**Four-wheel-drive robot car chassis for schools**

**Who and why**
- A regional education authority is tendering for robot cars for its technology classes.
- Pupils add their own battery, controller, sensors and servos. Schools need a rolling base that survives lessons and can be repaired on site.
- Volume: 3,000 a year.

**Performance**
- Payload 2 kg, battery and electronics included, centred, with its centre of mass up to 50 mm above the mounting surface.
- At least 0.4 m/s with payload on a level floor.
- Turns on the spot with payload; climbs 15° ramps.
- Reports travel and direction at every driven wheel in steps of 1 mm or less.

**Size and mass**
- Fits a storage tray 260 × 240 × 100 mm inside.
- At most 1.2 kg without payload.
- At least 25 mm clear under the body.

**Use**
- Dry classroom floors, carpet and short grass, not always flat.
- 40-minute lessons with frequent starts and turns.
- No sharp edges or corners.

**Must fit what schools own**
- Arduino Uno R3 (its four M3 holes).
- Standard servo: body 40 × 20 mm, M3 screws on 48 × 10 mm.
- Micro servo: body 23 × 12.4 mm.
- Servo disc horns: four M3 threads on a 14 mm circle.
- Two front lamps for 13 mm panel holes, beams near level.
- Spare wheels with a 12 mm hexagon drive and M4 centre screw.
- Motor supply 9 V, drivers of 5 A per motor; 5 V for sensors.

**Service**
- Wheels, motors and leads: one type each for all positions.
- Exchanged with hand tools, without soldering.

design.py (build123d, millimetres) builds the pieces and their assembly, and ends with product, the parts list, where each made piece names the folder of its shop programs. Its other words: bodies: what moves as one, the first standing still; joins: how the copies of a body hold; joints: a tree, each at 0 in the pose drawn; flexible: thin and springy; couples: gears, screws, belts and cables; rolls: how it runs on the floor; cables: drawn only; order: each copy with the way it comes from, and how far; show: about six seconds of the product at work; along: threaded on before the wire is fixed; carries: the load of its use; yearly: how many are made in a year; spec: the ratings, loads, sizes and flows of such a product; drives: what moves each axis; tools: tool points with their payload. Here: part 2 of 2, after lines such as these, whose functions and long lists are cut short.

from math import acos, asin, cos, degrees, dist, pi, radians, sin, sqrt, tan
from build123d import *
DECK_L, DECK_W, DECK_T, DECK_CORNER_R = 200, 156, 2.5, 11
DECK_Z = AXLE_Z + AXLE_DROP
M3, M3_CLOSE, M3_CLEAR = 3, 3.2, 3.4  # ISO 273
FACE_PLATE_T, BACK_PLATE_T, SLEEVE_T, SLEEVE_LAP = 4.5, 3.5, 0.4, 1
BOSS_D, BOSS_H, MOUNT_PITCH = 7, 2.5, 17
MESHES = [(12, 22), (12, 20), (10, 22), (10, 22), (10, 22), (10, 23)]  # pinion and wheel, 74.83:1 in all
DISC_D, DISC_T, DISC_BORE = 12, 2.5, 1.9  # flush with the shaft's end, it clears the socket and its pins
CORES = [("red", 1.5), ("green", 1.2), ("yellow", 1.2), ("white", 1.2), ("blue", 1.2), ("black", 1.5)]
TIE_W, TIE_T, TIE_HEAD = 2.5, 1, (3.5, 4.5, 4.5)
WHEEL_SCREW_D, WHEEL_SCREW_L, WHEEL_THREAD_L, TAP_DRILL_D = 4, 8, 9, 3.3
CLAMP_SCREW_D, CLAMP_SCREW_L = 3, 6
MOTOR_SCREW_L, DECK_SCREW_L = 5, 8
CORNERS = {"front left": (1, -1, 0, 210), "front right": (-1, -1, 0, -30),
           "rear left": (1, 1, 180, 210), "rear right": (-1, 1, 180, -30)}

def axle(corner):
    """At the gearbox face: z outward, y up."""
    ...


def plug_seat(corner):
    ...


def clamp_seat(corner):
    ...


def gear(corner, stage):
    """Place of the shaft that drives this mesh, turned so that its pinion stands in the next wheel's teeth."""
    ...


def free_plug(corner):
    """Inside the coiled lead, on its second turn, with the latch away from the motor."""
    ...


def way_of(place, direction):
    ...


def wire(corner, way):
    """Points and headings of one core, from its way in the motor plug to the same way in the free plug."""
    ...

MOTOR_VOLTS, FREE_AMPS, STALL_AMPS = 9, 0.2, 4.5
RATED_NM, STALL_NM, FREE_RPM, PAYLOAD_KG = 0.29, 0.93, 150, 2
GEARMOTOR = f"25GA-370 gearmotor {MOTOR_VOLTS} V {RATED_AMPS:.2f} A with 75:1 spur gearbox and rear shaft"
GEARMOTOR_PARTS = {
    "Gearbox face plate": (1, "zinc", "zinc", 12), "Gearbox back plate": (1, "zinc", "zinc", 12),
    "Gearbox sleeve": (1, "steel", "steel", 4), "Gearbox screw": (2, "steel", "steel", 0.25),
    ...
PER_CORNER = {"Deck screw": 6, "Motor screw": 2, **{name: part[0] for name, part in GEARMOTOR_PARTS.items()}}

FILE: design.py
def copies(corner, *names):
    """The copies of these pieces that belong to one corner."""
    n = list(CORNERS).index(corner)
    return [f"{name}-{n * PER_CORNER.get(name, 1) + k + 1}" for name in names for k in range(PER_CORNER.get(name, 1))]


def train(corner):
    """Joint and toothed copy of each shaft, from the rotor to the wheel."""
    joints = ["rotor", *(f"gear {k}" for k in range(1, len(MESHES))), "wheel"]
    toothed = copies(corner, "Motor pinion", "First gear", "Second gear", "Third gear", "Fourth gear", "Fifth gear", "Output shaft")
    return [(f"{corner} {joint}", copy) for joint, copy in zip(joints, toothed)]


def bodies(corner):
    moving = {joint: [copy] for joint, copy in train(corner)}
    moving[f"{corner} rotor"] += copies(corner, "Armature", "Coil", "Commutator", "Encoder magnet")
    moving[f"{corner} wheel"] += copies(corner, "Shaft clip", "Coupler", "Clamp screw", "Rim", "Tyre insert", "Tyre", "Wheel screw")
    return moving


def joints(corner):
    return [{"name": joint, "type": "hinge", "on": "chassis", "moves": joint, "axis": [1, 0, 0],
             "at": list((gear(corner, k) if k < len(MESHES) else axle(corner)).position)}
            for k, (joint, _) in reversed(list(enumerate(train(corner))))]


def couples(corner):
    shafts = train(corner)
    return [{"follows": shafts[k][0], "drive": shafts[k + 1][0], "ratio": -wheel / pinion,
             "between": [shafts[k][1], shafts[k + 1][1]]} for k, (pinion, wheel) in reversed(list(enumerate(MESHES)))]


def joins(corner):
    """The tyre is glued at its beads; the parts of a gearmotor come joined."""
    pairs = [("Encoder board", "Motor brush", "solder"), ("Encoder board", "Encoder socket", "solder"),
             ("Armature", "Encoder magnet", "press"), ("Encoder board", "Encoder cap", "snap"), ("Rim", "Tyre", "glue"),
             ("Encoder socket", "Motor plug", "snap"), ("Motor can", "Lead tie", "tie")]
    return [[*copies(corner, first), second, how] for first, name, how in pairs for second in copies(corner, name)]


def steps(corner):
    """The drive is built aside with its lead, held under the deck, and screwed on from above; the skid follows."""
    side = CORNERS[corner][0]
    out, inward, up = [side, 0, 0], [-side, 0, 0], [0, 0, 1]

    def put(name, way, travel):
        return {"put": copies(corner, name), "from": way, "travel": travel}

    return [
        {"group": f"{corner} encoder", "steps": [{"put": copies(corner, "Encoder board")}, put("Encoder socket", inward, 10)]},
        {"group": f"{corner} drive", "steps": [
            {"put": copies(corner, *GEARMOTOR_PARTS)},
            {"put": [f"@{corner} encoder"], "from": inward, "travel": 15},
            put("Encoder magnet", inward, 10), put("Encoder cap", inward, 20),
            put("Motor bracket", out, 45), put("Motor screw", out, 15),
            put("Coupler", out, 15), put("Clamp screw", way_of(clamp_seat(corner), up), 15),
            put("Motor plug", way_of(plug_seat(corner), (1, 0, 0)), 10), put("Driver plug", way_of(free_plug(corner), up), 20),
            {"put": copies(corner, "Lead tie"), "in_place": "tied"}]},
        {"put": [f"@{corner} drive"], "from": [0, 0, -1], "travel": 50},
        {"put": copies(corner, "Deck screw")[:4], "from": up, "travel": 15},
        put("Skid", [0, 0, -1], 50),
        {"put": copies(corner, "Deck screw")[4:], "from": up, "travel": 15},
    ]


def wheel_steps(corner):
    """The foam is tucked into the tyre, and the rim pushed through the beads; then the wheel goes on its hexagon."""
    out = [CORNERS[corner][0], 0, 0]
    return [
        {"group": f"{corner} tyre", "steps": [{"put": copies(corner, "Tyre")},
                                              {"put": copies(corner, "Tyre insert"), "from": out, "travel": 35},
                                              {"put": copies(corner, "Rim"), "from": out, "travel": 35}]},
        {"put": [f"@{corner} tyre"], "from": out, "travel": 35},
        {"put": copies(corner, "Wheel screw"), "from": out, "travel": 20},
    ]


GEARMOTOR_PIECES = {name: {"bought": GEARMOTOR, "material": material, "finish": finish, "grams": grams}
                    for name, (_, material, finish, grams) in GEARMOTOR_PARTS.items()}
GEARMOTOR_PIECES["Gearbox face plate"]["threads"] = [
    {"male": False, "d": M3, "pitch": 0.5, "from": [x, 0, 0], "to": [x, 0, -FACE_PLATE_T]} for x in (MOUNT_PITCH / 2, -MOUNT_PITCH / 2)]


product = {
    "name": "4WD aluminium robot car chassis",
    "yearly": 3000,
    "pieces": {
        "Deck": {"folder": "deck", "material": "aluminium 5052-H32", "finish": "#f9bd22 anodised aluminium"},
        "Motor bracket": {"folder": "motor_bracket", "material": "aluminium 5052-H32", "finish": "anodised aluminium"},
        "Skid": {"folder": "skid", "material": "PA6", "finish": "black plastic"},
        "Coupler": {"folder": "coupler", "material": "brass C360", "finish": "brass"},
        "Rim": {"folder": "rim", "material": "ABS", "finish": "#c0122e metallic paint"},  # metallised under red lacquer
        "Tyre": {"folder": "tyre", "material": "rubber NR", "finish": "black rubber"},
        "Tyre insert": {"folder": "tyre_insert", "material": "foam", "finish": "grey foam"},
        "Encoder board": {"folder": "encoder_board", "material": "FR4", "finish": "green plastic"},
        "Encoder cap": {"folder": "encoder_cap", "material": "PP", "finish": "black plastic"},
        **GEARMOTOR_PIECES,
        "Encoder magnet": {"bought": f"four-pole encoder magnet {DISC_D} x {DISC_T} for a 2 mm shaft", "material": "rubber-bonded ferrite",
                           "finish": "dark grey plastic", "grams": 1},
        "Encoder socket": {"bought": "Molex Nano-Fit 105313 six-way right-angle socket, 6.5 A contacts", "material": "PA6",
                           "finish": "white plastic", "grams": 0.7},
        "Motor plug": {"bought": "Molex Nano-Fit 105307 six-way plug, 6.5 A contacts", "material": "PA6",
                       "finish": "white plastic", "grams": 1},
        "Driver plug": {"bought": "Molex Nano-Fit 105308 2 x 3 plug, 6.5 A contacts", "material": "PA6",
                        "finish": "black plastic", "grams": 1},
        "Lead tie": {"bought": f"cable tie 150 x {TIE_W}", "material": "PA6", "finish": "white plastic", "grams": 0.4, "flexible": True},
        # Over its running torque, the deck and motor screws take 0.7 N m (0.3 in a skid), the clamp screw (class 8.8) 0.9 and the wheel screw 0.3.
        # All are bought with a nylon locking patch, since liquid locker cracks ABS; the patch isn't drawn
        "Deck screw": {"bought": f"ISO4762 M3x{DECK_SCREW_L}", "finish": "stainless steel"},
        "Motor screw": {"bought": f"ISO7380 M3x{MOTOR_SCREW_L}", "finish": "stainless steel"},
        "Clamp screw": {"bought": f"ISO7045 M{CLAMP_SCREW_D}x{CLAMP_SCREW_L}", "finish": "zinc steel"},
        "Wheel screw": {"bought": f"ISO4762 M{WHEEL_SCREW_D}x{WHEEL_SCREW_L}", "finish": "stainless steel"},
    },
    "bodies": {"chassis": ["Deck-1"], **{name: body for c in CORNERS for name, body in bodies(c).items()}},
    "joins": [join for c in CORNERS for join in joins(c)],
    "joints": [joint for c in CORNERS for joint in joints(c)],
    "couples": [couple for c in CORNERS for couple in couples(c)],
    "drives": [{"joint": f"{c} wheel", "by": copies(c, "Motor can", "Armature"), "rated": RATED_NM, "peak": STALL_NM,
                "speed": FREE_RPM * 6, "brake": False} for c in CORNERS],
    "rolls": {"along": [0, -1, 0], "wheels": [[f"{c} wheel", *copies(c, "Tyre")] for c in CORNERS]},
    "tools": [{"on": "Deck-1", "at": [0, 0, DECK_Z + DECK_T], "payload_kg": PAYLOAD_KG}],
    "carries": [{"on": ["Deck-1"], "newtons": PAYLOAD_KG * 10}],
    # The chassis is sold without battery, driver or controller. The buyer's driver holds the battery's fuse, the switch and
    #   the stop circuit; each lead is untied, drawn up through a large hole, and plugged into it.
    # Motor rail: 9 V (or a 7.4 V pack), one H-bridge of 5 A a motor, left and right in opposite sense; 0.2 A free,
    #   1.54 A at rated torque, 4.5 A at stall. Red and black 20 AWG cores on ways 1 and 6 lead through the encoder board to the
    #   motor's tabs; cores, contacts (6.5 A) and tracks bear the stall current without a time limit. For the winding's sake
    #   the driver ramps each reversal, and switches off a driven wheel whose Hall pulses stop for a second.
    # Sensor rail: 5 V from the controller, 10 mA a board; blue 24 AWG core on way 5, green ground on way 2.
    # Hall channels A and B: yellow and white 24 AWG cores, ways 3 and 4, to two counter inputs a wheel.
    # All four driver plugs are wired alike: ground, B and motor - in the latch's row, over motor +, A and 5 V.
    "cables": [{"d": d, "finish": f"{colour} plastic", "through": wire(c, way)}
               for c in CORNERS for way, (colour, d) in enumerate(CORES)],
    "order": [{"put": ["Deck-1"]}, *[step for c in CORNERS for step in steps(c)], *[step for c in CORNERS for step in wheel_steps(c)]],
    "show": [{"move": {"roll": 450}, "seconds": 2}, {"move": {"roll": -250}, "seconds": 2.5}, {"move": {"roll": 0}, "seconds": 1.5}],
    "spec": {"grams": 944,
             "volts": MOTOR_VOLTS, "loads": [{"joint": f"{c} wheel", "newton_metres": STALL_NM} for c in CORNERS]},
}
